A family farm in a dry, sunny district plants maize by hand, bent double, one row at a time. It needs a small solar-powered robot that opens a furrow, drops counted seed, covers it and presses it down. The farmer walks behind, sets the number of grains and their spacing, and stops the machine if something goes wrong. Two people carry it between plots.

The soil is tilled sandy loam with some roots and clods. There is dust, strong sun and morning dew. There is no mains power in the field. Repairs fall to the village motorcycle workshop, whose stock is mostly used and seldom holds two parts alike. Running gear that wears should be replaceable from that stock. This must be a cheap machine.

| Need | Target or limit |
|---|---|
| Quantity | 1 a year |
| Width, to pass between neighbouring rows | 600 mm at most |
| Length, to fit a pickup's bed crosswise | 850 mm at most |
| Mass without seed | 25 kg at most |
| Seed carried | 0.7 kg of maize |
| Planting | 1 or 2 grains together, every 150 to 300 mm |
| Furrow depth, adjustable | 20 to 35 mm |
| Soil tools when turning | 25 mm clear of firm ground |
| Working speed | at least 0.1 m/s |
| Snag on a root | 110 N on the furrow tool, no damage |
| Supply | 12 V, about 55 W at work; 1 hour without sun |
| Stop | one press from behind cuts all drives |
| Workshop stock to match | 428 chain; 12 mm rear axles; rear hubs with 110 mm brake drum and 36 spoke holes |

The designer's answer:

## What the soil asks for

In tilled sand I estimate 40 N on the furrow tool and about 90 N for the whole machine. A snag gives 110 N. At 20 kg empty plus 0.7 kg of seed the robot weighs 203 N. With the centre of mass an estimated 156 mm behind the drive axle and the rear wheel touching 528 mm behind it, the rear wheel carries 60 N and the two drive wheels 143 N. For bumps I double the load on one drive wheel, to 143 N.

## Main choices

| Question | Chosen | Rejected, and why |
|---|---|---|
| Drive wheels | Bare hubs, with the drive chain round the sprocket as tread | A 550 mm motorcycle wheel needs 45 N × 0.275 m = 12.4 N m; the 93 mm chain radius needs 4.2 N m |
| Steering | Two hub speeds and a swivel castor | A steered wheel needs another drive and linkage |
| Furrow tool | Pivoted arm with a linear actuator | A fixed shank cannot leave the soil for turns; a vertical slide would work in flying sand |
| Roof panel | 540 × 550 mm, 35 W | Covering all 55 W takes 1.57 times the area and adds about 1.9 kg at the top |
| Seed meter | Horizontal disc with pockets | An auger moves volume and cannot count |

The chain tread is cheap, but it is narrow and wears in grit. Its nips at the sprockets still need guards.

## Hubs a motorcycle workshop recognises

The chain planes are 368 mm apart, and the drums stand 94 mm apart. Between them the stub axles' inner ends leave 34 mm for the furrow tool. Two equal used hubs cannot be counted on, so I cast a pair to the familiar pattern: 110 mm drum, 36 spoke holes, 12 mm axle. The spoke holes and fins do no work here. The iron liner only centres a 48-pole magnet ring, which gives one count for each 11.4 mm of chain.

Each hub turns on two 6301 bearings. Its stub axle is held at an inner rail and at a side member outside the chain, so it is not a cantilever.

A car wiper gearmotor gives 40 rpm. Fourteen teeth driving 43 bring that to 13 rpm, about 0.13 m/s. Its 4 N m becomes 4 × 3.07 × 0.95 = 12 N m at the hub, against 4.2 N m needed. The treads slip before the motors stall. The worms hold the machine on a slope; there is no other brake. The motor plates slide 16 mm in slots to tension the chain.

## A frame that opens at the sides

Two inner rails carry two 20 × 20 × 1.5 mm cross tubes. The front tube passes through both chain loops, so the side members unbolt. In a bump, 0.83 of the wheel load, about 120 N, reaches a side member. The axle lies 110 mm ahead of the front tube and 265 mm ahead of the rear one, so the front tube takes 120 × 265 ÷ 155 = 205 N. The stress at its screw hole is 205 N × 153 mm ÷ 390 mm³ = 80 MPa, a third of S235's yield strength; the hole's notch effect and fatigue are still to be worked out. The M10 side bolts are held to 25 N m, because they pull on the welds of the threaded plugs.

## Opening and closing the furrow

A hardened 8 mm rod is flattened to a chisel and raked at 35°. An 8 mm shin behind it takes the draught, so the rod's thread only steadies it. Two cheeks hold the furrow open past the seed tube, a V-shaped coverer pulls the ridges back, and the castor presses the row.

The arm pivots 290 mm behind the axle. The actuator acts 146 mm ahead of the pivot with 40 mm of stroke. At full depth the snag acts 122 mm below the pivot: 110 × 122 ÷ 147 = 91 N at the actuator, plus the arm's weight, against 200 N rated. A root also drags the raked blade down, with 378 ÷ 147 = 2.6 times that force at the actuator; this load must be worked out before release. The 25 × 15 × 1.5 mm beam sees 110 N × 98 mm ÷ 475 mm³ = 23 MPa.

## Counting seed

Six 13 mm pockets widen to 15 mm below, so grains fall out freely. A leaf spring knocks each pocket over the outlet. The inlet is opposite, with a brush at each end; a proud grain bends the brush and rides on through an endless tunnel.

The servo drives the disc at 22:56 teeth. From 50 rpm that gives 19.6 rpm, or 1.96 pockets a second. Two pockets every 150 mm need about 1.7.

Hopper and meter are one unit in sloping slots. Two thumb nuts free it once its two leads are unplugged; it lifts 7 mm under an 18 mm gap and leaves forwards for filling. The furrow tool must be down for this, because when raised its rod's top stands in the way.

## Making one machine

With one machine a year, nothing may need a permanent mould or die.

| Pieces | Material | Process and what it asks |
|---|---|---|
| Hubs | aluminium A356 | sand cast on the side round one core, then turned |
| Drum liners | cast iron | turned, pressed in |
| Sprockets | steel C45 | laser-cut, hardened |
| Axles | steel C45 | turned and ground |
| Frame and arm plates | mild steel S235 | laser-cut, some bent; critical holes drilled after welding |
| Tubes and posts | mild steel S235 | sawn |
| Chisel rod | 42CrMo4 | bent soft, then hardened |
| Deck, battery trays and straps | aluminium 5052-H32 | laser-cut, folded |
| Hopper | PVC | sawn pipe |
| Meter, seed tube, control box | PA12 | nylon powder printing, no supports |
| Knocker | stainless 301 | laser-cut, bent |

Panel, batteries, charge controller, gearmotors, servo, actuator, castor, chain and bearings are bought.

## Power and wiring

Two 12 V 4 Ah batteries hold 96 Wh. At this discharge rate I count on 60 %, or 58 Wh. Each has its own 10 A fuse. The stop button opens the relay that feeds every drive; it sits on a box over the castor, behind the roof's edge. Supply and motor leads are 2.5 mm² and run inboard of the chains. Only the actuator's lead crosses a moving joint. The servo's cores pass the open gears in a slit guide. The control board stands bare on the deck and needs a cover against dust and dew, which isn't in the model yet. Nor is the program that keeps heading, dose, spacing and depth; it must be written first. Depth has no knob yet and needs one.

## Assembly and service

Weld and paint the frame. Fit sensors, axles and hubs, then arm, castor and seed tube. Add the deck and hopper stays, then motors, chains and side frames. Electrics and roof follow, and the seed unit slides in last. Three thumb screws open the meter to change its disc.

## Check against the brief

| Target | Verdict |
|---|---|
| Width, length | Met: 540 and 728 mm, against 600 and 850 mm |
| Mass | 20 kg estimated; to be weighed. Grips for its two carriers must be added |
| Seed carried | Met: the 220 mm pipe holds 1.08 litre, about 0.78 kg at 0.72 kg/litre. With pipe and roof posts 50 mm shorter it would be 0.8 litre, or 0.58 kg: the 172 cm³ then missing ÷ 55.4 cm² is 31 mm, and the rest allows for lighter seed and a pipe not filled to the brim |
| Spacing | Met in pocket rate; tread slip is not measured, so the castor wheel needs a travel sensor; to be tested |
| 1 or 2 grains | Missed for two together: they come from two pockets and land about 65 mm apart. One grain a pocket is to be tested, as a pocket can take two. The meter needs two discs, one with pockets for single grains and one for pairs, sized by trials with the farm's seed; changing the number then costs a stop, with the seed unit taken out and emptied |
| Depth | Met on firm ground with bare chains: to about 39 mm at the seed tube, against 35 mm; a knob to set it must be added; to be checked again with cleats |
| Clearance | Met: about 28 mm, against 25 mm |
| Speed | About 0.13 m/s before slip, but missed in tilled sand at a grip of 0.6, where the pull falls short; to be tested |
| Snag | Beam holds; actuator open until the blade's down-pull is counted; blade and its screw to be tested, above 110 N if the cleats let the machine pull harder |
| 55 W, 1 hour | 58 Wh leaves almost no margin, and none once the batteries age, so larger ones must be fitted; to be tested |
| Stop | Met: one press breaks the relay's coil circuit, and the button latches |
| Workshop stock | Chain and axle diameter met, but a stock axle must be cut to 217 mm and threaded. Missed for the motor sprocket: the gearmotor's flatted shaft needs an adapter to take a stock one; each used hub must be checked for length and bolt circle |
| Low cost | Not costed; parts and making must be priced before release |

Traction is the main weakness. At a grip of 0.6 the treads give 143 × 0.6 = 86 N, against about 90 N needed, so very loose sand asks for a shallower furrow. The drum rims also clear the ground by only 11 mm and will drag if the chains sink further. The chains must get cross cleats that spread the load and lift the grip well above 90 ÷ 143 = 0.63; a pull test in tilled sand has to set their size. They must fit plain 428 chain and have room past the motor plates and roof posts, and the furrow tool must hang lower by their height to keep its depth.

The model that follows still has bare chains, one seed disc and the small batteries. It also lacks the chain guards, board cover, depth knob, carrying grips, castor sensor and sprocket adapter. All of this must be put right before release.

design.py (build123d, millimetres) builds the pieces and their assembly, and ends with product, the parts list, where each made piece names the folder of its shop programs. Its other words: bodies: what moves as one, the first standing still; joins: how the copies of a body hold; joints: a tree, each at 0 in the pose drawn; loops: pins that close a linkage; couples: gears, screws, belts and cables; rolls: how it runs on the floor; cables: drawn only; order: each copy with the way it comes from, and how far; show: about six seconds of the product at work; along: threaded on before the wire is fixed; bends: pressed aside as the other moves; digs: goes into the ground; yearly: how many are made in a year; spec: the ratings, loads, sizes and flows of such a product; drives: what moves each axis; tools: tool points with their payload; unit: two parts of one bought reducer or screw. Part 1 of 4:

FILE: design.py
"""Solar seed-planting robot: two chain-driven motorcycle hubs, a lifting shoe opener, a disc meter and a panel roof."""

import functools
import math

from build123d import *

# x runs across the row and y along it; the robot travels toward -y. Sizes across are given for the right side.

# Chain drive: 428 roller chain
PITCH, ROLLER_D, CHAIN_INSIDE, LINK_T, LINK_H, PIN_D, PIN_L = 12.7, 8.5, 7.9, 1.5, 12, 4.5, 16.6
LINKS, HUB_TEETH, MOTOR_TEETH = 72, 43, 14
SPROCKET_T, SEAT_R, TOOTH_H = 6, 4.4, 4.2
WINDOW_D, WINDOW_R = 40, 53  # lightening holes
AXLE_Z, MOTOR_Y, MOTOR_Z = 93, 246, 204

HUB_X, HUB_L = 47, 134
LIP_R, LIP_W, SKIRT_R, SKIRT_Z = 82, 5, 73, 22
RECESS_R, RECESS_FLOOR_R, RECESS_Z = 77, 69, 15
DRUM_R, DRUM_END, DRUM_DEPTH = 61.5, 51, 47
FIN_R, FIN_Z, FIN_PITCH, FINS, FIN_ROOT, FIN_TIP = 64, 36.5, 4.5, 3, 2.8, 2
WAIST_R, WAIST_FROM, WAIST_TO, WAIST_BLEND = 21, 59, 92, 12
RIB_R, RIB_ROOT, RIB_TIP, RIBS, RIB_BLEND = 26, 6, 3, 4, 16
CONE_R0, CONE_Z0, CONE_R1, CONE_Z1 = 45, 96, 57, 119
BEAD_R, BEAD_W = 57.5, 5  # the rim at the wide end of the spoke cone
EAR_T, EAR_R, EAR_BLEND, EAR_WEB_R, EAR_TURN, BOLT_R, EARS = 10, 10, 12, 60, 25, 66, 4
SPOKES, SPOKE_D, SKIRT_SPOKE_Z, CONE_SPOKE_Z, SPOKE_PAIR = 18, 3.5, 12, (103, 108), 12
HUB_WALL, HUB_BORE, BOSS_R, HOLLOW_Z, SPIGOT_D, SPIGOT_L = 5, 32, 26.5, 101, 50, 7
LINER_OD, LINER_ID, LINER_Z, LINER_PRESS, LINER_EDGE = 116, 110, 4, 0.08, 0.8
BEARING_D, BEARING_W, RING_D, SEAL_W = 37, 12, 20, 7  # 6301-2RS bearing and 20 x 37 x 7 lip seal
SEAT_D, SEAT_FLOAT = BEARING_D - 0.015, 0.2  # N7 seats; the outer bearing stops on the sleeve, short of its shoulder
OUTER_SEAT_Z = HUB_L - 1 - BEARING_W
MAGNET_RING, MAGNET_R = (LINER_ID - 0.2, 80, 2), 47
AXLE_D, AXLE_X, AXLE_L, AXLE_THREAD, AXLE_EDGE = 12, 17, 217, 20, 1.2
SPACER_BORE, SLEEVE_D = 12.2, 18
CHAIN_X = HUB_X + HUB_L + SPROCKET_T / 2

# Frame
PLATE_T, SHEET_T = 4, 1.5
TUBE, TUBE_WALL, TUBE_R, FRAME_TOP = 20, 1.5, 3, 126
FRONT_Y, REAR_Y, SIDE_X, RAIL_X = 110, 265, 213, 30
CRUSH_D, CRUSH_WALL, CRUSH_L = 8, 1.2, 19  # sleeves that carry the deck screws' load through the tubes
TUBE_Z, FRAME_UNDER = FRAME_TOP - TUBE / 2, FRAME_TOP - TUBE
PLUG_T, PLUG_W, PLUG_SUNK = 10, 16.8, 4  # sunk to leave room for its weld
SIDE_H, SIDE_EYE, SIDE_END, RAIL_EYE, RAIL_H = 26, 20, 302, 15, 24
POST_D, POST_WALL, POST_L, POST_Y = 10, 1.5, 305, (60, 290)
POST_X = SIDE_X - POST_D / 2
LUG_W, LUG_L, LUG_X = 20, 70, 198
BRIDGE_FRONT = 62
UPRIGHT_X, UPRIGHT_W, UPRIGHT_TOP, UPRIGHT_CROWN = 156, 76, 259, 36
FOOT_T, FOOT_BOLTS, FOOT_BOLT_Z, FOOT_EDGE = 6, (240, 274), 141, 10
SLACK_TRAVEL = (-2, 14)  # the motor slides from the new chain's place: 2.8 % of wear, or a pair of links
BEAM, BEAM_R, TAIL_RISE = (25, 15), 3, 30  # the tube of the opener's beam and of the tail
CASTOR_Y, CASTOR_H, CASTOR_TRAIL, CASTOR_WHEEL_D, CASTOR_WHEEL_W = 478, 195, 50, 160, 50
CASTOR_TOP, CASTOR_HOLES, CASTOR_PLATE_FRONT = (80, 80, 3), (60, 60), 392
M3, M4, M5, M6, M8, M10, M12 = 3.4, 4.5, 5.5, 6.6, 9, 11, 12.5  # clearance holes

# Wiper gearmotor, measured from the mounting face and the output's axis
MOUNT_R, MOUNT_ANGLES, MOUNT_DEPTH = 25.4, (90, 210, 330), 11  # three M6 holes on a 50.8 circle
HEAD_R, HEAD_BACK, HEAD_FACE, HEAD_WALL, NOSE_D, NOSE_L = 34, -32, -8, 2.5, 22, 10
WORM_DROP, WORM_Z, WORM_D, WORM_RATIO, WORM_TUBE_R = 36, -21, 12, 60, 11
CAN_FROM, CAN_L, CAN_D, CAN_FLATS, CAN_WALL, ROTOR_D, ROTOR_SHAFT = 50, 76, 52, 42, 1.5, 34, 8
COVER_T, COVER_LUGS, MOTOR_TAB_X, MOTOR_TAB_Z, MOTOR_TAB_GAP = 3, (30, 150, 270), -39, 8, 10
RIM_W, RIM_PROUD, HEAD_RIB_W, HEAD_RIB_ANGLES = 5, 1.5, 2.5, (0, 60, 120, 180)
OUTPUT_D, DRIVE_D, DRIVE_FLATS, COLLAR_D, COLLAR_L = 12, 10, 8, 20, 12
COLLAR_X = HUB_X + HUB_L - COLLAR_L

OPENER_Y, OPENER_D, OPENER_PITCH, OPENER_TOP_Z, OPENER_THREAD = -58, 8, 1.25, 138, 22
POINT_Z, OPENER_RAKE, OPENER_FOOT, OPENER_BEND_R = 15, 35, 42, 24
BLADE_L, BLADE_BEVEL, BLADE_SCREW_AT = 30, 30, 19
TONGUE_W, TONGUE_T, TONGUE_TIP, STUD_Y, STUD_L, STUD_DEPTH = 38, 6, -70, -43, 35, 10
SHIN_T, SHIN_BACK, SHIN_GAP, TOE_AT = 8, -34, 0.3, 5
CHEEK_T, CHEEK_FRONT, CHEEK_KINK, CHEEK_FLARE, CHEEK_LAP, HEEL = 2, -48, -35, 14, 30, (40, 1.5)
ARM_Y, ARM_Z, ARM_PIN_D, BEAM_FRONT = 290, 74, 10, 52
ARM_BOSS, ARM_BUSH, ARM_PLAY = 16, (12, 10, 18, 1), 0.2  # flanged bush: outside, length, flange and its thickness
COVERER_Y, COVERER_L, COVERER_H, COVERER_SWEEP, COVERER_GATE = 205, 72, 50, 35, (26, 22)
LIFT_Y, LIFT_LOW_Z, LIFT_HIGH_Z, LIFT_T, LIFT_EYE, LIFT_PIN_D = 144, 92, 213, 3, 8, 5
LIFT_W, LIFT_ROD_D, LIFT_CLOSED, LIFT_STROKE = 24, 12, 105, 40  # closed, the heel is 28 clear of the ground; open, 40 deep
LIFT_OUT = LIFT_HIGH_Z - LIFT_LOW_Z - LIFT_CLOSED
BEAM_TOP, BEAM_UNDER = ARM_Z + BEAM[1] / 2, ARM_Z - BEAM[1] / 2

# Hopper and seed meter: one unit, which two thumb nuts hold in the slots of the stays
HOPPER_Y, HOPPER_Z, HOPPER_D, HOPPER_WALL, HOPPER_H = 52, 176, 90, 3, 220  # 90 mm PVC pipe
STAY_T, STAY_GAP, STAY_AHEAD, STAY_BEHIND, STAY_TOP, STAY_FOOT, STAY_BOLT_X, STAY_SCREW_Z = 2, 2, 7, 12, 282, 21, 60, (210, 266)
STAY_X = HOPPER_D / 2 + STAY_GAP
MODULE, DISC_TEETH, PINION_TEETH, BACKLASH, MESH_TURN = 1.5, 56, 22, 0.5, 6
DISC_T, POCKETS, POCKET_D, POCKET_FOOT_D, POCKET_R, PIVOT_D, PLAY = 6, 6, 13, 15, 27, 12, 0.3
PINION_T, PINION_WEB, HORN_SUNK, PINION_ROOM = 8, 3, 1.5, (19.5, 3.5)  # it may sit 2 higher or lower
BAFFLE_T, FUNNEL_H, FLOOR_T, PIPE_PLAY = 7, 54, 6, 0.5
TUNNEL_R, TUNNEL_H, HOOD_Z, HOOD_SLOPE = (13, 37.5), 16, 24, 40
OUTLET_W, OUTLET_ARC, OUTLET_RAMP = 20, (250, 295), 3
KNOCKER_T, KNOCKER_W, KNOCKER_R, KNOCKER_Z, KNOCKER_DIP, KNOCKER_PAD, KNOCKER_TAIL = 0.5, 6, 2, 19, 2, 10, 7
KNOCKER_SLOPE, KNOCKER_SKEW = 40, 28
METER_SCREW_R, METER_SCREW_ANGLES, METER_BOSS_D, INSERT, BOLT_SEAT_X = 51, (55, 125), 10, (5, 8), 38.5
THUMB_SCREW, THUMB_NUT = (16, 3.5, 20), (12, 4)  # M4: head across, high, shank; nut across, high
INDEX_R, INDEX_ANGLE, INDEX_D, INDEX_L, INDEX_MAGNET = 35.5, 180, 6, 18, (4, 2)
BRUSH = (26, 4, 22)
SEED_BORE, SEED_MOUTH, SEED_TUBE_WALL, SEED_TUBE_END, SEED_ARM, SEED_SCREW = (18, 23), (48, 25), 1.5, 32, (28, 53, 5), (8, 72)
SERVO, SERVO_OFFSET, SERVO_EARS, SERVO_HOLES, SERVO_EAR_Z = (40.5, 20, 37), -10, 54, (48, 10), 7.5  # standard servo case
SPLINE_D, SPLINE_L, SERVO_NOSE = 6, 4, 1.5  # 25-tooth servo spline, its tip 16 from the ears' seat
SERVO_GROMMET, SERVO_LEAD_Z = (3.5, 7, 4), 33  # on the end wall
GUIDE_D, GUIDE_BORE, GUIDE_SLIT, GUIDE_R, GUIDE_ANGLE = 9, 5, 1, 50, -65  # takes the servo's lead past the gears
HORN_D, HORN_T, HORN_H, HORN_HUB, HORN_SCREW_R, HORN_SCREWS = 20, 3, 5.5, 9, 7, 4  # round servo horn, four M3 on a 14 circle
CRADLE_W, CRADLE_TOP, CRADLE_BACK, CRADLE_R = 56, 224, 8, 1.5
TIE_W, TIE_T, TIE_Z, TIE_HEAD_ANGLE = 4.8, 1.3, (190, 198.5), -18
HEAD_Z = HOPPER_Z - BAFFLE_T
DISC_Z = HEAD_Z - PLAY - DISC_T
FLOOR_Z = DISC_Z - PLAY - FLOOR_T
PINION_Z = DISC_Z + (DISC_T - PINION_T) / 2
MESH = MODULE * (DISC_TEETH + PINION_TEETH) / 2
SERVO_AT = (-MESH * math.sin(math.radians(MESH_TURN)), -MESH * math.cos(math.radians(MESH_TURN)))
HORN_Z = PINION_T - HORN_SUNK
SPLINE_Z = HORN_Z + HORN_H - SPLINE_L
SERVO_Z = PINION_Z + HORN_Z + HORN_H + 0.5 + SERVO_NOSE
CHEEK_Z = SERVO_Z + SERVO_EAR_Z + 2.5

# Deck and electrics
DECK_W, DECK_FRONT, DECK_BOLT_X = 304, 100, 130
DECK_STEP, DECK_NARROW, DECK_WAIST, DECK_SHOULDER, DECK_BACK = 212, 288, 280, 315, 355
NOTCH_W, NOTCH_ENDS = 40, (186, 270)  # for the lift and for the tail
APRON_X, APRON_H, SWITCH_Z, SWITCH_X, FUSE_X, BUSH_D = 110, 58, 160, -50, (-96, 46, 96), 12
SWITCH_BODY, SWITCH_TABS = (28, 20, 18), (18, 10)
BOX, BOX_AT, BOX_WALL, BOX_SCREWS = (56, 96, 54), (28, 475), 2.5, ((-22, -42), (22, 42))  # behind the roof's edge
STOP_D, STOP_Y, START_Y, GROMMET_D, GROMMET_Z = 22, 18, -24, 14, 16  # from the middle of the box's foot
KNOB_X, KNOB_Z, KNOB, POT_BUSH, TICKS, TICK_ARC = 12.5, 30, (14, 13), 7, 11, 300
DECK_TOP = FRAME_TOP + SHEET_T
BATTERY, BATTERY_X, BATTERY_Y, POLE_X, POLE_Y, POLE_W, POLE_H = (70, 113, 85), 71, 254, 25, 46, 10, 7  # length and terminals
BOOT_WALL, BOOT_SNOUT = 1.5, 9
STRAP_W, STRAP_FOOT, STRAP_HOLE, TRAY_L, TRAY_H = 14, 17, 71, 60, 13
PAD, PAD_SQUEEZE = (STRAP_W, 70, 6), 2  # foam inside the strap's top and legs
BATTERY_Z, STRAP_H = DECK_TOP + SHEET_T, BATTERY[2] + PAD[2] - PAD_SQUEEZE
CHARGER, CHARGER_AT, CHARGER_HOLES = (76, 56, 32), (108, 136), 64
BOARD, BOARD_AT, BOARD_HOLES, STANDOFF_L = (100, 72, 1.6), (-102, 138), ((-45, -31), (26, -31), (-45, 31), (45, 31)), 10
BOARD_Z = FRAME_TOP + STANDOFF_L
SOCKETS = {"supply": (-8, 25), "left motor": (-30, 31), "right motor": (12, 31), "controls": (40, 21), "lift": (40, 12),
           "servo": (43, 1), "index": (43, -8), "left travel": (43, -17), "right travel": (43, -26)}
RELAY, RELAY_Y, RELAY_TAB, RELAY_PINS, STANDOFF_D = (28, 28, 25), 235, 22, 8, 4.2
SENSOR_D, SENSOR_L, SENSOR_GAP = 8, 70, 2
SENSOR_X = HUB_X + DRUM_DEPTH - MAGNET_RING[2] - SENSOR_GAP - SENSOR_L

# Solar panel
PANEL, PANEL_Y, PANEL_Z = (540, 550, 25), 155, 414
FRAME_WALL, FRAME_LIP, FRAME_FLANGE, PANEL_HOLE_X = 1.5, 10, 25, 256
GROOVES, GROOVE_PITCH, GROOVE_W, GROOVE_DEPTH, MITRE_SEAM = 3, 5.5, 4, 0.8, 0.5
GLASS_T, CELL_T, BACKSHEET_T, CELL, CELL_GAP, STRINGS, STRING_CELLS = 3.2, 0.4, 0.8, (51, 124), 2.5, 9, 4
JUNCTION, JUNCTION_AT = (80, 60, 18), (-12, 150)
JACK_L, PANEL_PLUG, PLUG_GRIP = 12, (16, 30), 8  # M12 x 1 socket and its plug
JACK_X, JACK_Z = JUNCTION[0] / 2 + JACK_L, -JUNCTION[2] / 2 - 1
GLASS_Z = PANEL[2] - FRAME_WALL - GLASS_T
BACKSHEET_Z = GLASS_Z - CELL_T - BACKSHEET_T

# Standard fasteners: across flats, head height, nut height, lock collar; washer bore, outside, thickness
HEX = {4: (7, 2.8, 3.2, 1.8), 5: (8, 3.5, 4.7, 1.5), 6: (10, 4, 5.2, 1.8), 8: (13, 5.3, 6.8, 2.4), 10: (16, 6.4, 8.4, 3), 12: (18, 7.5, 10.8, 3.6)}
WASHER = {6: (6.4, 12, 1.6), 8: (8.4, 16, 1.6), 10: (10.5, 20, 2), 12: (13, 24, 2.5)}
CLIP = {5: (4, 9, 0.7), 10: (8, 16, 1)}  # E-clips by their pin: groove, outside, thickness
CLINCH = {4: (5.4, 0.9, 7.9, 2), 6: (8.7, 0.9, 11, 4)}  # self-clinching nuts: hole, shank, outside, height

UP = (Align.CENTER, Align.CENTER, Align.MIN)
DOWN = (Align.CENTER, Align.CENTER, Align.MAX)
SIDES = (-1, 1)


def polar(r, angle):
    return r * math.cos(math.radians(angle)), r * math.sin(math.radians(angle))


def grid(width, length):
    return [(i * width / 2, j * length / 2) for j in SIDES for i in SIDES]


def outline(points, plane=Plane.XY):
    """A closed sketch through corners (u, v) or (u, v, radius)."""
    with BuildSketch(plane) as sketch:
        with BuildLine():
            Polyline(*[p[:2] for p in points], close=True)
        make_face()
        for u, v, r in (p for p in points if len(p) == 3):
            fillet(sketch.vertices().sort_by_distance((u, v, 0))[0], r)
    return sketch.sketch


def half_section(points):
    """The sketch of a round piece, from corners (radius, z)."""
    return outline(points, Plane.XZ)


def mirrored(points):
    """Corners of the right half, continued round the left half."""
    return points + [(-p[0], *p[1:]) for p in reversed(points)]


def bent_strip(centre_line, thickness, plane, inside=None):
    """The edge view of bent sheet; each bend has an inside radius of one thickness, if no other is given."""
    with BuildSketch(plane) as sketch:
        with BuildLine():
            FilletPolyline(*centre_line, radius=(inside or thickness) + thickness / 2)
        trace(line_width=thickness)
    return sketch.sketch


# ---------------------------------------------------------------- hubs

def on_slope(a, b, z, angle):
    """A plane on the cone from a to b (radius, z), facing outward, for a spoke hole."""
    r = a[0] + (b[0] - a[0]) * (z - a[1]) / (b[1] - a[1])
    return Plane(origin=(*polar(r, angle), z), z_dir=(*polar(b[1] - a[1], angle), a[0] - b[0]))


def spoke_seats():
    step = 360 / SPOKES
    skirt = [on_slope((LIP_R, LIP_W), (SKIRT_R, SKIRT_Z), SKIRT_SPOKE_Z, step * (k + 0.25)) for k in range(SPOKES)]
    cone = [on_slope((CONE_R0, CONE_Z0), (CONE_R1, CONE_Z1), z, 2 * step * k + SPOKE_PAIR * row) for k in range(SPOKES // 2) for row, z in enumerate(CONE_SPOKE_Z)]
    return skirt + cone


SPOKE_DEPTH = 9
HUB_HOLLOW = [(BOSS_R, HUB_L + 1), (BOSS_R, HOLLOW_Z, 4), (CONE_R0 - HUB_WALL + 2, HOLLOW_Z, 4), (CONE_R1 - HUB_WALL, CONE_Z1 + 2, 8), (CONE_R1 - HUB_WALL, HUB_L + 1)]


@functools.cache
def hub_skin():
    """The hub's outside as it is cast: skirt, finned drum, ribbed waist and spoke cone."""
    fins = [(r, FIN_Z + k * FIN_PITCH + dz) for k in range(FINS) for r, dz in ((DRUM_R, -FIN_ROOT / 2), (FIN_R, -FIN_TIP / 2), (FIN_R, FIN_TIP / 2), (DRUM_R, FIN_ROOT / 2))]
    bead = CONE_R0 + (CONE_R1 - CONE_R0) * (CONE_Z1 - BEAD_W - CONE_Z0) / (CONE_Z1 - CONE_Z0)
    with BuildPart() as ribs:
        revolve(half_section([(WAIST_R - 2, SKIRT_Z), (FIN_R + 0.5, SKIRT_Z), (FIN_R + 0.5, DRUM_END + 3.5, 4), (RIB_R, WAIST_FROM, RIB_BLEND), (RIB_R, WAIST_TO - 1, RIB_BLEND - 2),
                              (CONE_R0 - 0.5, CONE_Z0 - 3), (CONE_R0 - 0.5, CONE_Z0 + 1), (WAIST_R - 2, CONE_Z0 + 1)]))
        with BuildSketch():
            with PolarLocations(0, RIBS):
                Polygon((0, -RIB_ROOT / 2), (FIN_R + 2, -RIB_TIP / 2), (FIN_R + 2, RIB_TIP / 2), (0, RIB_ROOT / 2), align=None)
        extrude(amount=HUB_L, mode=Mode.INTERSECT)
    with BuildPart() as skin:
        revolve(half_section([(0, 0), (LIP_R, 0), (LIP_R, LIP_W), (SKIRT_R, SKIRT_Z), (DRUM_R, SKIRT_Z + 3, 4), *fins, (DRUM_R, DRUM_END + 1, 4), (WAIST_R, WAIST_FROM - 2, WAIST_BLEND),
                              (WAIST_R, WAIST_TO + 1, WAIST_BLEND), (CONE_R0, CONE_Z0, 3), (bead, CONE_Z1 - BEAD_W), (BEAD_R, CONE_Z1 - BEAD_W + 1), (BEAD_R, CONE_Z1 - 0.5),
                              (CONE_R1, CONE_Z1), (CONE_R1, HUB_L), (0, HUB_L)]))
        add(ribs.part)
    return skin.part


def ear_outline():
    with BuildSketch() as ears:
        Circle(EAR_WEB_R)
        with PolarLocations(BOLT_R, EARS, EAR_TURN):
            Circle(EAR_R)
        fillet([v for v in ears.vertices() if abs(math.hypot(v.X, v.Y) - EAR_WEB_R) < 0.01 and abs(v.Y) > 0.01], EAR_BLEND)
    return ears.sketch


def make_hub():
    seat, top = SEAT_D / 2, HUB_L + SPIGOT_L
    with BuildPart() as hub:
        add(hub_skin())
        extrude(Pos(0, 0, HUB_L - EAR_T) * ear_outline(), amount=EAR_T)
        revolve(half_section(HUB_HOLLOW), mode=Mode.SUBTRACT)
        revolve(half_section([(0, HUB_L), (SPIGOT_D / 2, HUB_L), (SPIGOT_D / 2, top - 1), (SPIGOT_D / 2 - 1, top), (0, top)]))
        # spoke recess, liner seat, two bearing seats and the bore between them
        revolve(half_section([(0, 0), (RECESS_R, 0), (RECESS_FLOOR_R, RECESS_Z), (LINER_OD / 2 + 1, RECESS_Z), (LINER_OD / 2, RECESS_Z + 1), (LINER_OD / 2, DRUM_DEPTH),
                              (seat + 1, DRUM_DEPTH), (seat, DRUM_DEPTH + 1), (seat, DRUM_DEPTH + BEARING_W), (HUB_BORE / 2, DRUM_DEPTH + BEARING_W),
                              (HUB_BORE / 2, OUTER_SEAT_Z - SEAT_FLOAT), (seat, OUTER_SEAT_Z - SEAT_FLOAT), (seat, top - 1), (seat + 1, top), (0, top)]), mode=Mode.SUBTRACT)
        with Locations((0, 0, HUB_L)), PolarLocations(BOLT_R, EARS, EAR_TURN):
            Cylinder(M8 / 2, EAR_T, align=DOWN, mode=Mode.SUBTRACT)
        with Locations(*spoke_seats()):
            Cylinder(SPOKE_D / 2, 2 * SPOKE_DEPTH, mode=Mode.SUBTRACT)
    return hub.part


def bush(outside, bore, length, edge=0.5):
    with BuildPart() as ring:
        with BuildSketch():
            Circle(outside / 2)
            Circle(bore / 2, mode=Mode.SUBTRACT)
        extrude(amount=length)
        if edge:
            chamfer(ring.edges().filter_by(GeomType.CIRCLE), edge)
    return ring.part


LINER = (LINER_OD + LINER_PRESS, LINER_ID, DRUM_DEPTH - LINER_Z)
INNER_SPACER = (RING_D, SPACER_BORE, HUB_X + DRUM_DEPTH - RAIL_X - PLATE_T)
SLEEVE = (SLEEVE_D, SPACER_BORE, OUTER_SEAT_Z - DRUM_DEPTH - BEARING_W)
OUTER_SPACER = (RING_D, SPACER_BORE, SIDE_X - HUB_X - OUTER_SEAT_Z - BEARING_W)
COLLAR = (COLLAR_D, DRIVE_D + 0.2, COLLAR_L, 0.2)


def make_drum_liner():
    return bush(*LINER, edge=LINER_EDGE)


def make_hub_magnet():
    return bush(*MAGNET_RING, edge=0)


def make_inner_spacer():
    return bush(*INNER_SPACER)


def make_bearing_sleeve():
    return bush(*SLEEVE)


def make_outer_spacer():
    return bush(*OUTER_SPACER)


def make_sprocket_collar():
    return bush(*COLLAR)


def make_axle():
    with BuildPart() as axle:
        Cylinder(AXLE_D / 2, AXLE_L, align=UP)
        chamfer(axle.edges().filter_by(GeomType.CIRCLE), AXLE_EDGE)
    return axle.part


def make_inner_ring():
    return bush(RING_D, AXLE_D, BEARING_W, edge=0.3)


def make_outer_ring():
    """With the balls and seals, which lie below the rings' faces."""
    race, ring = BEARING_D / 2 - 3, RING_D / 2 + 0.05
    with BuildPart() as outer:
        revolve(half_section([(ring, 0.5), (race, 0.5), (race, 0), (BEARING_D / 2, 0, 1), (BEARING_D / 2, BEARING_W, 1), (race, BEARING_W), (race, BEARING_W - 0.5), (ring, BEARING_W - 0.5)]))
    return outer.part


def make_lip_seal():
    lip, case = RING_D / 2, BEARING_D / 2
    with BuildPart() as seal:
        revolve(half_section([(case - 1.5, 0), (case, 0), (case, SEAL_W), (lip + 1, SEAL_W), (lip, 2.5), (lip, 2), (lip + 2, 1), (lip + 2.5, SEAL_W - 1.5), (case - 1.5, SEAL_W - 1.5)]))
    return seal.part


# ---------------------------------------------------------------- chain drive

def pitch_radius(teeth):
    return PITCH / 2 / math.sin(math.pi / teeth)


def sprocket_outline(teeth):
    """Roller seats, and flanks struck from the next roller's centre; a seat lies on -y."""
    step, flank = 360 / teeth, PITCH - SEAT_R
    chord = pitch_radius(teeth) * math.cos(math.pi / teeth)
    foot, tip = PITCH / 2 - SEAT_R, math.sqrt(flank**2 - TOOTH_H**2) - PITCH / 2
    with BuildSketch() as sketch:
        with BuildLine():
            for k in range(teeth):
                at = lambda u, v, n=0: Vector(u, v).rotate(Axis.Z, -90 + step * (k + n + 0.5))
                RadiusArc(at(chord, -foot), at(chord + TOOTH_H, -tip), -flank)
                Line(at(chord + TOOTH_H, -tip), at(chord + TOOTH_H, tip))
                RadiusArc(at(chord + TOOTH_H, tip), at(chord, foot), -flank)
                ThreePointArc(at(chord, foot), at(pitch_radius(teeth) - SEAT_R, 0, 0.5), at(chord, -foot, 1))
        make_face()
    return sketch.sketch


def make_hub_sprocket():
    with BuildPart() as sprocket:
        extrude(sprocket_outline(HUB_TEETH), amount=SPROCKET_T, dir=(0, 0, 1))
        Hole((SPIGOT_D + 0.3) / 2)
        with PolarLocations(BOLT_R, EARS):
            Hole(M8 / 2)
        with PolarLocations(WINDOW_R, EARS, 180 / EARS):
            Hole(WINDOW_D / 2)
    return sprocket.part


def two_flats(d, flats):
    with BuildSketch() as sketch:
        Circle(d / 2)
        Rectangle(flats, d + 1, mode=Mode.INTERSECT)
    return sketch.sketch


def make_motor_sprocket():
    with BuildPart() as sprocket:
        extrude(sprocket_outline(MOTOR_TEETH), amount=SPROCKET_T, dir=(0, 0, 1))
        extrude(two_flats(DRIVE_D + 0.2, DRIVE_FLATS + 0.2), amount=SPROCKET_T, mode=Mode.SUBTRACT)
    return sprocket.part


def chain_path():
    """Roller centres about the hub's axis, from the one on the ground, and the angle of a roller on the motor sprocket."""
    big, small, motor = pitch_radius(HUB_TEETH), pitch_radius(MOTOR_TEETH), Vector(MOTOR_Y, MOTOR_Z - AXLE_Z)
    rise, wrap = math.degrees(math.atan2(motor.Y, motor.X)), math.degrees(math.acos((big - small) / motor.length))
    low, high = rise - wrap, rise + wrap
    on_hub, on_motor = (lambda a: Vector(polar(big, a))), (lambda a: motor + Vector(polar(small, a)))
    leaves, seated = (low + 90) * HUB_TEETH / 360, 2 * wrap * MOTOR_TEETH / 360
    free = (LINKS - seated - (360 - 2 * wrap) * HUB_TEETH / 360) / 2
    rollers = []
    for k in range(LINKS):
        s = k - leaves
        if s <= 0 or s >= 2 * free + seated:
            rollers.append(on_hub(-90 + (k if s <= 0 else k - LINKS) * 360 / HUB_TEETH))
        elif s < free:
            rollers.append(on_hub(low) + (on_motor(low) - on_hub(low)) * (s / free))
        elif s <= free + seated:
            rollers.append(on_motor(phase := low + (s - free) * 360 / MOTOR_TEETH))
        else:
            rollers.append(on_motor(high) + (on_hub(high) - on_motor(high)) * ((s - free - seated) / free))
    return rollers, phase


def link_plate(height):
    with BuildSketch() as plate:
        with BuildLine():
            u, v = polar(height / 2, 60)
            ThreePointArc((PITCH / 2 - u, -v), (PITCH / 2 + height / 2, 0), (PITCH / 2 - u, v))
            ThreePointArc((PITCH / 2 - u, v), (0, v - 0.8), (u - PITCH / 2, v))
            ThreePointArc((u - PITCH / 2, v), (-PITCH / 2 - height / 2, 0), (u - PITCH / 2, -v))
            ThreePointArc((u - PITCH / 2, -v), (0, 0.8 - v), (PITCH / 2 - u, -v))
        make_face()
    return plate.sketch


def make_chain():
    rollers, _ = chain_path()
    links = [Location((a + b) / 2, math.degrees(math.atan2(b.Y - a.Y, b.X - a.X))) for a, b in zip(rollers, rollers[1:] + rollers[:1])]
    inner, outer = link_plate(LINK_H), link_plate(LINK_H - 1.6)
    with BuildPart() as chain:
        with Locations(*rollers):
            Cylinder(ROLLER_D / 2, CHAIN_INSIDE)
            Cylinder(PIN_D / 2, PIN_L)
        for plate, row, z in ((inner, links[::2], CHAIN_INSIDE / 2), (outer, links[1::2], CHAIN_INSIDE / 2 + LINK_T)):
            extrude([(Pos(0, 0, level) * link * plate).face() for link in row for level in (z, -z - LINK_T)], amount=LINK_T, dir=(0, 0, 1))
    return chain.part


# ---------------------------------------------------------------- gearmotor: x toward its can, y up, z along its output

WORM_PLANE = Plane(origin=(0, -WORM_DROP, WORM_Z), x_dir=(0, 0, -1), z_dir=(1, 0, 0))


def gear_case_outline():
    with BuildSketch() as sketch:
        Circle(HEAD_R)
        with Locations((0, -WORM_DROP / 2 - 6)):
            RectangleRounded(48, WORM_DROP + 4, 6)
        with Locations(*[polar(HEAD_R + (2 if a < 180 else 12), a) for a in COVER_LUGS]):
            Circle(4.5)
    return sketch.sketch


def make_right_gear_head():
    with BuildPart() as head:
        extrude(Pos(0, 0, HEAD_BACK) * gear_case_outline(), amount=HEAD_FACE - HEAD_BACK)
        fillet(head.faces().sort_by(Axis.Z)[-1].edges(), 2)
        with Locations((0, 0, HEAD_BACK)):  # rim under the cover, and ribs across the case
            Cylinder(HEAD_R + RIM_PROUD, RIM_W, align=UP)
            with Locations(*[Location(polar(HEAD_R, a), a) for a in HEAD_RIB_ANGLES]):
                Box(2 * RIM_PROUD - 0.5, HEAD_RIB_W, HEAD_FACE - HEAD_BACK - 3, align=UP)
        with Locations((0, 0, HEAD_FACE - 2)):
            Cylinder(NOSE_D / 2, NOSE_L - HEAD_FACE + 2, align=UP)
            with Locations(*[polar(MOUNT_R, a) for a in MOUNT_ANGLES]):
                Cylinder(6.5, 2 - HEAD_FACE, align=UP)
            with PolarLocations(MOUNT_R / 2, len(MOUNT_ANGLES), MOUNT_ANGLES[0]):
                Box(MOUNT_R, 3, 7, align=UP)
        # worm tunnel with its thrust screw and locknut, and the flange for the can
        revolve(WORM_PLANE * half_section([(0, -46), (3, -46), (3, -38), (WORM_TUBE_R - 3, -38), (WORM_TUBE_R - 0.5, -34), (WORM_TUBE_R - 0.5, CAN_FROM - 16), (CAN_FLATS / 2 - 3, CAN_FROM - 6), (0, CAN_FROM - 6)]),
                axis=Axis(WORM_PLANE.origin, WORM_PLANE.z_dir))
        with BuildSketch(WORM_PLANE.offset(-42)):
            RegularPolygon(5, 6, major_radius=False)
        extrude(amount=4)
        extrude(WORM_PLANE.offset(CAN_FROM - 6) * two_flats(CAN_D + 4, CAN_FLATS), amount=6)
        # rooms for the wheel and the worm, and their bushes
        with Locations((0, 0, HEAD_BACK)):
            Cylinder(HEAD_R - HEAD_WALL, HEAD_FACE - HEAD_BACK - 4, align=UP, mode=Mode.SUBTRACT)
        Hole(OUTPUT_D / 2 + 0.03)
        with Locations(WORM_PLANE):
            Cylinder(WORM_D / 2 + 2, 44, mode=Mode.SUBTRACT)
            with Locations((0, 0, -32.1)):
                Cylinder(ROTOR_SHAFT / 2 + 0.03, CAN_FROM + 33, align=UP, mode=Mode.SUBTRACT)
        with Locations(*[polar(MOUNT_R, a) for a in MOUNT_ANGLES]):
            Cylinder(3, MOUNT_DEPTH, align=DOWN, mode=Mode.SUBTRACT)
    return head.part


def make_left_gear_head():
    with BuildPart() as head:
        add(mirror(make_right_gear_head(), Plane.YZ, mode=Mode.PRIVATE))
    return head.part


def make_gear_cover():
    with BuildPart() as cover:
        extrude(Pos(0, 0, HEAD_BACK) * gear_case_outline(), amount=-COVER_T)
        with Locations((0, 0, HEAD_BACK - COVER_T)):
            Cone(HEAD_R - 10, HEAD_R - 6, 2, align=DOWN)
            with Locations(*[polar(HEAD_R + (2 if a < 180 else 12), a) for a in COVER_LUGS]):
                Cylinder(3, 2, align=DOWN)
        with Locations((0, MOTOR_TAB_Z - 16, MOTOR_TAB_X)):
            Box(2 * MOTOR_TAB_GAP + 2, 20, 8)
        with Locations(*[(s * MOTOR_TAB_GAP / 2, MOTOR_TAB_Z - 4, MOTOR_TAB_X - 1) for s in SIDES]):
            Box(6.3, 8, 0.8)
    return cover.part


def make_output_shaft():
    shoulder, wheel = COLLAR_X - UPRIGHT_X, WORM_DROP - WORM_D / 2 - 0.5
    with BuildPart() as shaft:
        with Locations((0, 0, WORM_Z)):
            Cylinder(wheel, 12)
            with Locations((0, 0, -6)), PolarLocations(18, 8):
                Cylinder(5.5, 8, align=UP, mode=Mode.SUBTRACT)
        revolve(half_section([(0, HEAD_BACK + 0.2), (OUTPUT_D / 2, HEAD_BACK + 0.2), (OUTPUT_D / 2, WORM_Z), (10, WORM_Z), (10, HEAD_FACE - 4.1), (OUTPUT_D / 2, HEAD_FACE - 4.1),
                              (OUTPUT_D / 2, shoulder), (0, shoulder)]))
        extrude(Pos(0, 0, shoulder) * two_flats(DRIVE_D, DRIVE_FLATS), amount=COLLAR_L + SPROCKET_T - 0.5)
        with Locations((0, 0, shoulder)):
            Cylinder(4, COLLAR_L + SPROCKET_T + 12, align=UP)
    return shaft.part


def make_armature():
    """Worm, commutator, winding and slotted stack."""
    r, z = ROTOR_SHAFT / 2, CAN_FROM
    with BuildPart() as rotor:
        revolve(half_section([(0, -32), (r, -32), (r, -18), (WORM_D / 2, -16), (WORM_D / 2, 16), (r, 18), (r, z + 4), (9, z + 4), (9, z + 14), (15, z + 16), (15, z + 24), (ROTOR_D / 2, z + 24),
                              (ROTOR_D / 2, z + 64), (15, z + 64), (13, z + 71), (r, z + 71), (r, z + CAN_L + 7.9), (0, z + CAN_L + 7.9)]))
        with Locations((0, 0, z + 24)), PolarLocations(ROTOR_D / 2, 12):
            Box(3, 2, 40, align=UP, mode=Mode.SUBTRACT)
    return rotor.part


def make_motor_can():
    with BuildPart() as can:
        extrude(two_flats(CAN_D, CAN_FLATS), amount=CAN_L)
        fillet(can.faces().sort_by(Axis.Z)[-1].edges(), 2.5)
        extrude(two_flats(CAN_D + 4, CAN_FLATS), amount=2)
        revolve(half_section([(0, CAN_L), (11, CAN_L), (10, CAN_L + 10, 4), (0, CAN_L + 10)]))
        extrude(two_flats(CAN_D - 2 * CAN_WALL, CAN_FLATS - 2 * CAN_WALL), amount=CAN_L - CAN_WALL, mode=Mode.SUBTRACT)
        Cylinder(ROTOR_SHAFT / 2 + 0.03, CAN_L + 8, align=UP, mode=Mode.SUBTRACT)
    return can.part


def make_field_magnet():
    with BuildPart() as magnet:
        with BuildSketch():
            Circle(CAN_D / 2 - CAN_WALL)
            Circle(ROTOR_D / 2 + 0.6, mode=Mode.SUBTRACT)
            Polygon((0, 0), polar(CAN_D, 40), polar(CAN_D, 140), align=None, mode=Mode.INTERSECT)
        extrude(amount=44)
    return magnet.part


def make_brush_plate():
    with BuildPart() as plate:
        extrude(two_flats(CAN_D - 2 * CAN_WALL, CAN_FLATS - 2 * CAN_WALL), amount=3)
        with PolarLocations(15.05, 2, 90):
            Box(12, 6, 12, align=UP)
        Cylinder(9.05, 5, align=UP, mode=Mode.SUBTRACT)
    return plate.part


# ---------------------------------------------------------------- frame: upright plates are sketched in the product's y and z

def plate(corners, thickness, holes):
    """A flat piece from its corners and its holes (u, v, diameter)."""
    with BuildPart() as piece:
        extrude(outline(corners), amount=thickness, dir=(0, 0, 1))
        for u, v, d in holes:
            with Locations((u, v)):
                Hole(d / 2)
    return piece.part


def make_side_member():
    top, under = TUBE_Z + SIDE_H / 2, TUBE_Z - SIDE_H / 2
    corners = [(-SIDE_EYE, AXLE_Z - SIDE_EYE, SIDE_EYE - 1), (SIDE_EYE, AXLE_Z - SIDE_EYE, 20), (POST_Y[0] + 15, under, 40), (SIDE_END, under, 5), (SIDE_END, top, 5), (-SIDE_EYE, top, 30)]
    return plate(corners, PLATE_T, [(0, AXLE_Z, M12), (FRONT_Y, TUBE_Z, M10), (REAR_Y, TUBE_Z, M10)])


def make_inner_rail():
    """Its rear end hangs down to carry the opener's pin, and the travel sensor goes into a slot from below with its lead and nuts on"""
    step, end = FRONT_Y - TUBE / 2, REAR_Y + TUBE / 2
    corners = [(-RAIL_EYE, AXLE_Z - RAIL_EYE, RAIL_EYE - 1), (FRONT_Y, FRAME_UNDER - RAIL_H, 40), (REAR_Y - TUBE, FRAME_UNDER - 14, 20), (ARM_Y - 8, ARM_Z - 13, 12), (ARM_Y + 13, ARM_Z - 13, 12),
               (ARM_Y + 13, ARM_Z + 6, 12), (end, FRAME_UNDER), (step, FRAME_UNDER), (step, FRAME_TOP), (RAIL_EYE, FRAME_TOP, 20), (-RAIL_EYE, AXLE_Z + 8, RAIL_EYE)]
    with BuildPart() as rail:
        add(plate(corners, PLATE_T, [(0, AXLE_Z, M12), (ARM_Y, ARM_Z, ARM_PIN_D + 0.1)]))
        with BuildSketch():
            with Locations((MAGNET_R, AXLE_Z - RAIL_EYE / 2)):
                SlotCenterToCenter(RAIL_EYE, SENSOR_D + 0.4, rotation=90)
        extrude(amount=PLATE_T, mode=Mode.SUBTRACT)
    return rail.part


def cross_tube(bolt_x):
    with BuildPart() as tube:
        with BuildSketch(Plane.YZ):
            RectangleRounded(TUBE, TUBE, TUBE_R)
            RectangleRounded(TUBE - 2 * TUBE_WALL, TUBE - 2 * TUBE_WALL, TUBE_R - TUBE_WALL, mode=Mode.SUBTRACT)
        extrude(amount=SIDE_X, both=True)
        with Locations((-bolt_x, 0), (bolt_x, 0)):
            Hole(M5 / 2)
            Cylinder(CRUSH_D / 2 + 0.1, TUBE, align=DOWN, mode=Mode.SUBTRACT)
    return tube.part


def make_crush_sleeve():
    return bush(CRUSH_D, CRUSH_D - 2 * CRUSH_WALL, CRUSH_L, edge=0)


def make_front_tube():
    return cross_tube(STAY_BOLT_X)


def make_rear_tube():
    return cross_tube(DECK_BOLT_X)


def make_tube_plug():
    return plate([(*polar(PLUG_W / math.sqrt(2), 45 + 90 * k), 2) for k in range(4)], PLUG_T, [(0, 0, 10)])


SEED_SCREWS = [(s * SEED_SCREW[0], SEED_SCREW[1]) for s in SIDES]


def make_bridge():
    """Ties the rails together and carries the seed tube."""
    return plate(mirrored([(RAIL_X, BRIDGE_FRONT), (RAIL_X, FRONT_Y - TUBE / 2)]), PLATE_T, [(*p, 4) for p in SEED_SCREWS])


def beam_section(plane):
    with BuildSketch(plane) as section:
        RectangleRounded(*BEAM, BEAM_R)
        RectangleRounded(BEAM[0] - 2 * TUBE_WALL, BEAM[1] - 2 * TUBE_WALL, BEAM_R - TUBE_WALL, mode=Mode.SUBTRACT)
    return section.sketch


TAIL_L = (CASTOR_H - TUBE_Z) / math.sin(math.radians(TAIL_RISE))


def make_tail_tube():
    """Along x: cut on the slant to meet the rear tube's back and the castor plate's underside."""
    with BuildPart() as tail:
        extrude(beam_section(Plane.YZ.offset(-BEAM[0])), amount=TAIL_L + 2 * BEAM[0])
        for x, angle in ((0, -TAIL_RISE), (TAIL_L, 270 - TAIL_RISE)):
            u, v = polar(1, angle)
            split(bisect_by=Plane(origin=(x, 0, 0), z_dir=(u, 0, v)))
    return tail.part


CASTOR_BOLTS = [(x, CASTOR_Y + y) for x, y in grid(*CASTOR_HOLES)]
BOX_FIXINGS = [(BOX_AT[0] + x, BOX_AT[1] + y) for x, y in BOX_SCREWS]


def make_castor_plate():
    """Its right side is the floor of the control box."""
    left, right, front, back = -CASTOR_TOP[0] / 2, BOX_AT[0] + BOX[0] / 2, BOX_AT[1] - BOX[1] / 2, BOX_AT[1] + BOX[1] / 2
    corners = [(-BEAM[0] / 2 - 4, CASTOR_PLATE_FRONT, 4), (BEAM[0] / 2 + 4, CASTOR_PLATE_FRONT, 4), (right, front - 3, 6), (right, back, 5), (left, back, 5), (left, CASTOR_Y - CASTOR_TOP[1] / 2, 10)]
    return plate(corners, PLATE_T, [(0, CASTOR_Y, 44), *[(*p, M6) for p in CASTOR_BOLTS], *[(*p, 3.9) for p in BOX_FIXINGS]])


def make_motor_foot():
    """Straddles the rear tube."""
    front, back, notch, top = FOOT_BOLTS[0] - FOOT_EDGE, FOOT_BOLTS[1] + FOOT_EDGE, TUBE / 2 + 0.1, FOOT_BOLT_Z + FOOT_EDGE - 1
    corners = [(REAR_Y - notch - 9, FRAME_UNDER + 4, 3), (REAR_Y - notch, FRAME_UNDER + 4), (REAR_Y - notch, FRAME_TOP), (REAR_Y + notch, FRAME_TOP), (REAR_Y + notch, FRAME_UNDER + 4),
               (back, FRAME_UNDER + 4, 3), (back, top, 6), (front, top, 6), (front, FOOT_BOLT_Z - 6, 8)]
    return plate(corners, FOOT_T, [(y, FOOT_BOLT_Z, 6) for y in FOOT_BOLTS])


def make_motor_upright():
    """It slides on its foot with the motor on it; the two bolts lie below the chain, where a socket reaches them"""
    front, back, under = MOTOR_Y - UPRIGHT_W / 2, MOTOR_Y + UPRIGHT_W / 2, FOOT_BOLT_Z - FOOT_EDGE
    corners = [(FOOT_BOLTS[0] - SLACK_TRAVEL[1] - FOOT_EDGE, under, 5), (back, under, 5), (back, MOTOR_Z - 8, 20), (MOTOR_Y + UPRIGHT_CROWN / 2, UPRIGHT_TOP, 8),
               (MOTOR_Y - UPRIGHT_CROWN / 2, UPRIGHT_TOP, 8), (front, MOTOR_Z - 8, 20)]
    mounts = [(MOTOR_Y + u, MOTOR_Z + v, M6) for u, v in (polar(MOUNT_R, a) for a in MOUNT_ANGLES)]
    with BuildPart() as upright:
        add(plate(corners, PLATE_T, [(MOTOR_Y, MOTOR_Z, NOSE_D + 0.4), *mounts]))
        with BuildSketch():
            with Locations(*[(y - sum(SLACK_TRAVEL) / 2, FOOT_BOLT_Z) for y in FOOT_BOLTS]):
                SlotCenterToCenter(SLACK_TRAVEL[1] - SLACK_TRAVEL[0], M6)
            with Locations((MOTOR_Y + 2, MOTOR_Z - 37)):
                SlotOverall(44, 26)
        extrude(amount=PLATE_T, mode=Mode.SUBTRACT)
    return upright.part


def make_lift_post():
    """Stands on the front tube and leans back over the opener's beam."""
    back = FRONT_Y + TUBE / 2
    corners = [(FRONT_Y - 6, FRAME_TOP), (back, FRAME_TOP), (back, TUBE_Z - 4), (back + 6, TUBE_Z - 4, 2), (LIFT_Y + LIFT_EYE + 2, LIFT_HIGH_Z + LIFT_EYE, 6), (LIFT_Y - LIFT_EYE + 1, LIFT_HIGH_Z + LIFT_EYE, 7)]
    return plate(corners, LIFT_T, [(LIFT_Y, LIFT_HIGH_Z, LIFT_PIN_D + 0.3)])


def make_post():
    return bush(POST_D, POST_D - 2 * POST_WALL, POST_L, edge=0)


def make_panel_lug():
    """Its slot is open to the rear: with its screws slackened the panel slides off"""
    with BuildPart() as lug:
        with BuildSketch():
            RectangleRounded(LUG_L, LUG_W, 3, align=(Align.MIN, Align.CENTER))
            with Locations((PANEL_HOLE_X - LUG_X, LUG_W / 2)):
                SlotCenterToCenter(LUG_W, M6, rotation=90, mode=Mode.SUBTRACT)
        extrude(amount=PLATE_T)
    return lug.part


STRAP_SCREWS = [(s * BATTERY_X, BATTERY_Y + e * STRAP_HOLE) for s in SIDES for e in SIDES]
CHARGER_SCREWS = [(CHARGER_AT[0] + s * CHARGER_HOLES / 2, CHARGER_AT[1]) for s in SIDES]
RELAY_SCREW = (0, RELAY_Y - RELAY_TAB)
CLINCH_AT = STRAP_SCREWS + CHARGER_SCREWS + [RELAY_SCREW]
STANDOFF_AT = [(BOARD_AT[0] + x, BOARD_AT[1] + y) for x, y in BOARD_HOLES]
DECK_BOLTS = [(s * x, y) for x, y in ((STAY_BOLT_X, FRONT_Y), (DECK_BOLT_X, REAR_Y)) for s in SIDES]
DECK_HOLES = [*[(*p, M5) for p in DECK_BOLTS], *[(*p, CLINCH[4][0]) for p in CLINCH_AT], *[(*p, STANDOFF_D) for p in STANDOFF_AT]]
APRON_HOLES = [(x, BUSH_D + 0.3) for x in (SWITCH_X, *FUSE_X)]


def deck_edge(end, *corner):
    """The deck's outline, with both aprons running back to y = end."""
    return mirrored([(NOTCH_W / 2, NOTCH_ENDS[0], 6), (NOTCH_W / 2, DECK_FRONT, 2), (DECK_W / 2, DECK_FRONT, 4), (DECK_W / 2, DECK_STEP, 4), (DECK_NARROW / 2, DECK_STEP + 8, 4), (DECK_NARROW / 2, DECK_WAIST, 8),
                     (APRON_X, DECK_SHOULDER, 8), (APRON_X, end, *corner), (NOTCH_W / 2, end, *corner), (NOTCH_W / 2, NOTCH_ENDS[1], 6)])


def make_deck():
    bend = DECK_BACK - 2 * SHEET_T
    with BuildPart() as deck:
        add(plate(deck_edge(bend), SHEET_T, DECK_HOLES))
        for x in (-APRON_X, NOTCH_W / 2):  # aprons for the switch and the fuses
            extrude(bent_strip([(bend - 2, SHEET_T / 2), (DECK_BACK - SHEET_T / 2, SHEET_T / 2), (DECK_BACK - SHEET_T / 2, APRON_H)], SHEET_T, Plane.YZ.offset(x)), amount=APRON_X - NOTCH_W / 2, dir=(1, 0, 0))
        fillet(deck.edges().filter_by(Axis.Y).group_by(Axis.Z)[-1], 8)
        for x, d in APRON_HOLES:
            with Locations(Plane(origin=(x, DECK_BACK, SWITCH_Z - FRAME_TOP), z_dir=(0, 1, 0))):
                Hole(d / 2, 2 * SHEET_T)
    return deck.part


TRAY_HALF, STRAP_HALF = BATTERY[0] / 2 + SHEET_T, BATTERY[1] / 2 + PAD[2] - PAD_SQUEEZE
TRAY_END = STRAP_HALF + SHEET_T + STRAP_FOOT


def make_battery_tray():
    wall = TRAY_HALF + SHEET_T / 2
    with BuildPart() as tray:
        extrude(bent_strip([(-wall, TRAY_H), (-wall, SHEET_T / 2), (wall, SHEET_T / 2), (wall, TRAY_H)], SHEET_T, Plane.XZ), amount=TRAY_L / 2, both=True)
        Box(STRAP_W, 2 * TRAY_END, SHEET_T, align=UP)
        with Locations((0, -STRAP_HOLE), (0, STRAP_HOLE)):
            Hole(M4 / 2)
    return tray.part


def make_battery_strap():
    leg = STRAP_HALF + SHEET_T / 2
    with BuildPart() as strap:
        extrude(bent_strip(mirrored([(-TRAY_END, SHEET_T / 2), (-leg, SHEET_T / 2), (-leg, STRAP_H + SHEET_T / 2)]), SHEET_T, Plane.YZ), amount=STRAP_W / 2, both=True)
        with Locations((0, -STRAP_HOLE), (0, STRAP_HOLE)):
            Hole(M4 / 2)
    return strap.part


def make_strap_pad():
    with BuildPart() as pad:
        Box(*PAD, align=DOWN)
    return pad.part

# ---------------------------------------------------------------- castor

def make_castor_top():
    with BuildPart() as top:
        with BuildSketch():
            RectangleRounded(*CASTOR_TOP[:2], 6)
            with Locations(*grid(*CASTOR_HOLES)):
                Circle(M6 / 2, mode=Mode.SUBTRACT)
        extrude(amount=-CASTOR_TOP[2])
        revolve(half_section([(0, -3), (33, -3), (33, -10), (6, -10), (6, -17.1), (11, -17.1), (11, -21), (0, -21)]))
    return top.part


def make_castor_fork():
    axle, half = CASTOR_WHEEL_D / 2 - CASTOR_H, CASTOR_WHEEL_W / 2 + 3
    with BuildPart() as fork:
        revolve(half_section([(6.05, -10.1), (35, -10.1), (35, -17), (6.05, -17)]))
        for x in (half, -half - 2.5):
            extrude(outline([(-16, -16), (16, -16), (CASTOR_TRAIL + 17, axle - 13, 11), (CASTOR_TRAIL - 9, axle - 13, 11)], Plane.YZ.offset(x)), amount=2.5, dir=(1, 0, 0))
        with Locations(Plane.YZ), Locations((CASTOR_TRAIL, axle)):
            Cylinder(4, 2 * half + 11)
    return fork.part


def make_castor_wheel():
    """It follows the coverer and presses the row."""
    w, r = CASTOR_WHEEL_W / 2, CASTOR_WHEEL_D / 2
    with BuildPart() as wheel:
        side = [(4.05, w + 2.8), (14, w + 2.8), (16, 3), (r - 36, 3), (r - 34, w - 5), (r - 26, w, 6), (r, w, 12)]
        revolve(half_section(side + [(p[0], -p[1], *p[2:]) for p in reversed(side)]))
    return wheel.part


# ---------------------------------------------------------------- opener: its point at the origin, its blade flat along x

OPENER_HOOK = 90 - OPENER_RAKE
BLADE_T, BLADE_W, BLADE_NECK = 0.4 * OPENER_D, 1.96 * OPENER_D, BLADE_L + 1.2 * OPENER_D
BLADE_WAY, BLADE_UNDER, STEM = Vector(polar(1, OPENER_RAKE)), Vector(polar(1, OPENER_RAKE - 90)), Vector(0, 0, 1).rotate(Axis.Y, OPENER_RAKE)
POINT = Vector(OPENER_Y - OPENER_FOOT * BLADE_WAY.X - OPENER_BEND_R * (1 - BLADE_WAY.Y), POINT_Z)  # in the product's y and z
OPENER_STEM = OPENER_TOP_Z - POINT_Z - OPENER_FOOT * BLADE_WAY.Y - OPENER_BEND_R * BLADE_WAY.X
OPENER_TOP = Vector(OPENER_FOOT + OPENER_BEND_R * STEM.Z, 0, OPENER_BEND_R * (1 - STEM.X)) + STEM * OPENER_STEM
BLADE_SINK = 9  # the countersink of an M4 screw


def make_opener():
    """The shin bears its blade and backs its shank, so the thread only steadies it."""
    with BuildPart() as opener:
        with BuildLine(Plane.XZ) as path:
            foot = Line((BLADE_NECK, 0), (OPENER_FOOT, 0))
            hook = JernArc(foot @ 1, foot % 1, OPENER_BEND_R, OPENER_HOOK)
            Line(hook @ 1, hook @ 1 + (hook % 1) * OPENER_STEM)
        with BuildSketch(Plane.YZ.offset(BLADE_NECK)):
            Circle(OPENER_D / 2)
        sweep(path=path.wire())
        with BuildSketch(Plane.YZ.offset(BLADE_L)):
            Rectangle(BLADE_W, BLADE_T)
        with BuildSketch(Plane.YZ.offset(BLADE_NECK)):
            Circle(OPENER_D / 2)
        loft()
        extrude(outline([(0, -BLADE_T / 2), (BLADE_L, -BLADE_T / 2), (BLADE_L, BLADE_T / 2), (BLADE_T / math.tan(math.radians(BLADE_BEVEL)), BLADE_T / 2)], Plane.XZ), amount=BLADE_W / 2, both=True)
        with Locations((BLADE_SCREW_AT, 0, BLADE_T / 2)):
            CounterSinkHole(M4 / 2, BLADE_SINK / 2, BLADE_T, counter_sink_angle=90)
    return opener.part


def make_tongue():
    return plate(mirrored([(TONGUE_W / 2, TONGUE_TIP, 3), (TONGUE_W / 2, SHIN_BACK, 3)]), TONGUE_T, [(0, OPENER_Y, OPENER_D), (0, STUD_Y, M5)])


# ---------------------------------------------------------------- the opener's arm, sketched in the product's y and z

def on_blade(along, under):
    return tuple(POINT + BLADE_WAY * along + BLADE_UNDER * under)[:2]


TOE, SHIN_TOP = on_blade(TOE_AT, BLADE_T / 2), FRAME_TOP - TONGUE_T
BLADE_SEAT, BLADE_TAP = on_blade(BLADE_SCREW_AT, BLADE_T / 2), 10


def sole(y):
    """A point of the line from toe to heel, which lies level at working depth."""
    return y, TOE[1] + (HEEL[1] - TOE[1]) * (y - TOE[0]) / (HEEL[0] - TOE[0])


def shin_outline():
    clear = OPENER_D / 2 + SHIN_GAP
    knee = on_blade(OPENER_FOOT + (OPENER_BEND_R + clear) * math.tan(math.radians(OPENER_HOOK / 2)), clear)
    return [TOE, sole(SHIN_BACK), (SHIN_BACK, SHIN_TOP), (OPENER_Y + clear, SHIN_TOP), (*knee, OPENER_BEND_R + clear), on_blade(BLADE_NECK, clear + 0.2), on_blade(BLADE_L + 2, clear + 0.2), on_blade(BLADE_L - 1, BLADE_T / 2)]


def make_shin():
    with BuildPart() as shin:
        extrude(outline(shin_outline()), amount=SHIN_T, dir=(0, 0, 1))
        for mouth, way, d, depth in ((BLADE_SEAT, -BLADE_UNDER, 4, BLADE_TAP), ((STUD_Y, SHIN_TOP), (0, 1, 0), 5, STUD_DEPTH + 2)):
            with Locations(Plane(origin=(*mouth, SHIN_T / 2), z_dir=way)):
                Hole(d / 2, depth)
    return shin.part


CHEEK_STEP, CHEEK_TOP = (BEAM[0] - SHIN_T) / 2, BEAM_TOP + 4
CHEEK_LINE = [(BEAM_FRONT + CHEEK_LAP, CHEEK_T / 2), (CHEEK_KINK + CHEEK_STEP / math.tan(math.radians(CHEEK_FLARE)), CHEEK_T / 2), (CHEEK_KINK, CHEEK_T / 2 - CHEEK_STEP), (CHEEK_FRONT, CHEEK_T / 2 - CHEEK_STEP)]
CHEEK_REAR = [(*HEEL, 4), (HEEL[0] + 4, BEAM_UNDER - 16, 10), (BEAM_FRONT + CHEEK_LAP, BEAM_UNDER + 3, 3), (BEAM_FRONT + CHEEK_LAP, BEAM_TOP - 3, 3), (BEAM_FRONT - 4, CHEEK_TOP, 10)]


def make_right_cheek():
    """The two cheeks hold the furrow open from the shin to behind the seed tube."""
    with BuildPart() as cheek:
        extrude(bent_strip(CHEEK_LINE, CHEEK_T, Plane.XZ), amount=CHEEK_TOP + 1, dir=(0, 1, 0))
        extrude(outline([sole(CHEEK_FRONT), *CHEEK_REAR, (CHEEK_FRONT, CHEEK_TOP)]), amount=BEAM[0], both=True, mode=Mode.INTERSECT)
    return cheek.part


def make_left_cheek():
    with BuildPart() as cheek:
        add(mirror(make_right_cheek(), Plane.XY, mode=Mode.PRIVATE))
    return cheek.part


BEAM_L, BOSS_L = ARM_Y - ARM_BOSS / 2 - BEAM_FRONT, 2 * (RAIL_X - ARM_PLAY - ARM_BUSH[3])


def make_opener_beam():
    with BuildPart() as beam:
        extrude(beam_section(Plane.YZ), amount=BEAM_L)
    return beam.part


def make_pivot_boss():
    with BuildPart() as boss:
        Box(ARM_BOSS, ARM_BOSS, BOSS_L, align=UP)
        Hole(ARM_BUSH[0] / 2)
        chamfer(boss.edges().filter_by(GeomType.CIRCLE), 0.5)
    return boss.part


def make_pivot_bush():
    outside, length, flange, rim = ARM_BUSH
    bore, seat = ARM_PIN_D / 2 + 0.03, outside / 2 + 0.02
    with BuildPart() as bearing:
        revolve(half_section([(bore, rim), (flange / 2, rim), (flange / 2, 0), (seat, 0), (seat, rim + 0.5 - length), (seat - 0.3, rim - length), (bore, rim - length)]))
    return bearing.part


def make_lift_lug():
    top = LIFT_LOW_Z + LIFT_EYE
    return plate([(LIFT_Y - LIFT_EYE - 2, BEAM_UNDER + 5), (LIFT_Y + LIFT_EYE + 2, BEAM_UNDER + 5), (LIFT_Y + LIFT_EYE - 1, top, 6), (LIFT_Y - LIFT_EYE + 1, top, 6)], LIFT_T, [(LIFT_Y, LIFT_LOW_Z, LIFT_PIN_D + 0.3)])


WING_ROOT = 1.5 * CHEEK_T / math.tan(math.radians(COVERER_SWEEP))
WING_PLANE = Plane(origin=(0, 0, 0), x_dir=polar(1, COVERER_SWEEP - 90), z_dir=polar(1, COVERER_SWEEP - 180))
WING_EDGE = [(COVERER_GATE[0], 0, 5), (COVERER_L, -COVERER_H / 2, 5), (COVERER_L, -COVERER_H, 8), (COVERER_GATE[0], -COVERER_H, 3), (COVERER_GATE[0] - 10, COVERER_GATE[1] - COVERER_H, 5)]


def make_coverer():
    """A V that opens ahead: its wings sweep the ridges of loose soil back over the seed, and the gate in its tip leaves a mound."""
    gate, (u, v) = COVERER_GATE[1] - COVERER_H, polar(WING_ROOT + 1, COVERER_SWEEP - 90)
    with BuildPart() as coverer:
        extrude(outline([(WING_ROOT, 0), *WING_EDGE, (WING_ROOT, gate)], WING_PLANE), amount=CHEEK_T / 2, both=True)
        mirror(about=Plane.YZ)
        extrude(bent_strip([(-u, v), (0, 0), (u, v)], CHEEK_T, Plane.XY), amount=gate, dir=(0, 0, 1))
    return coverer.part
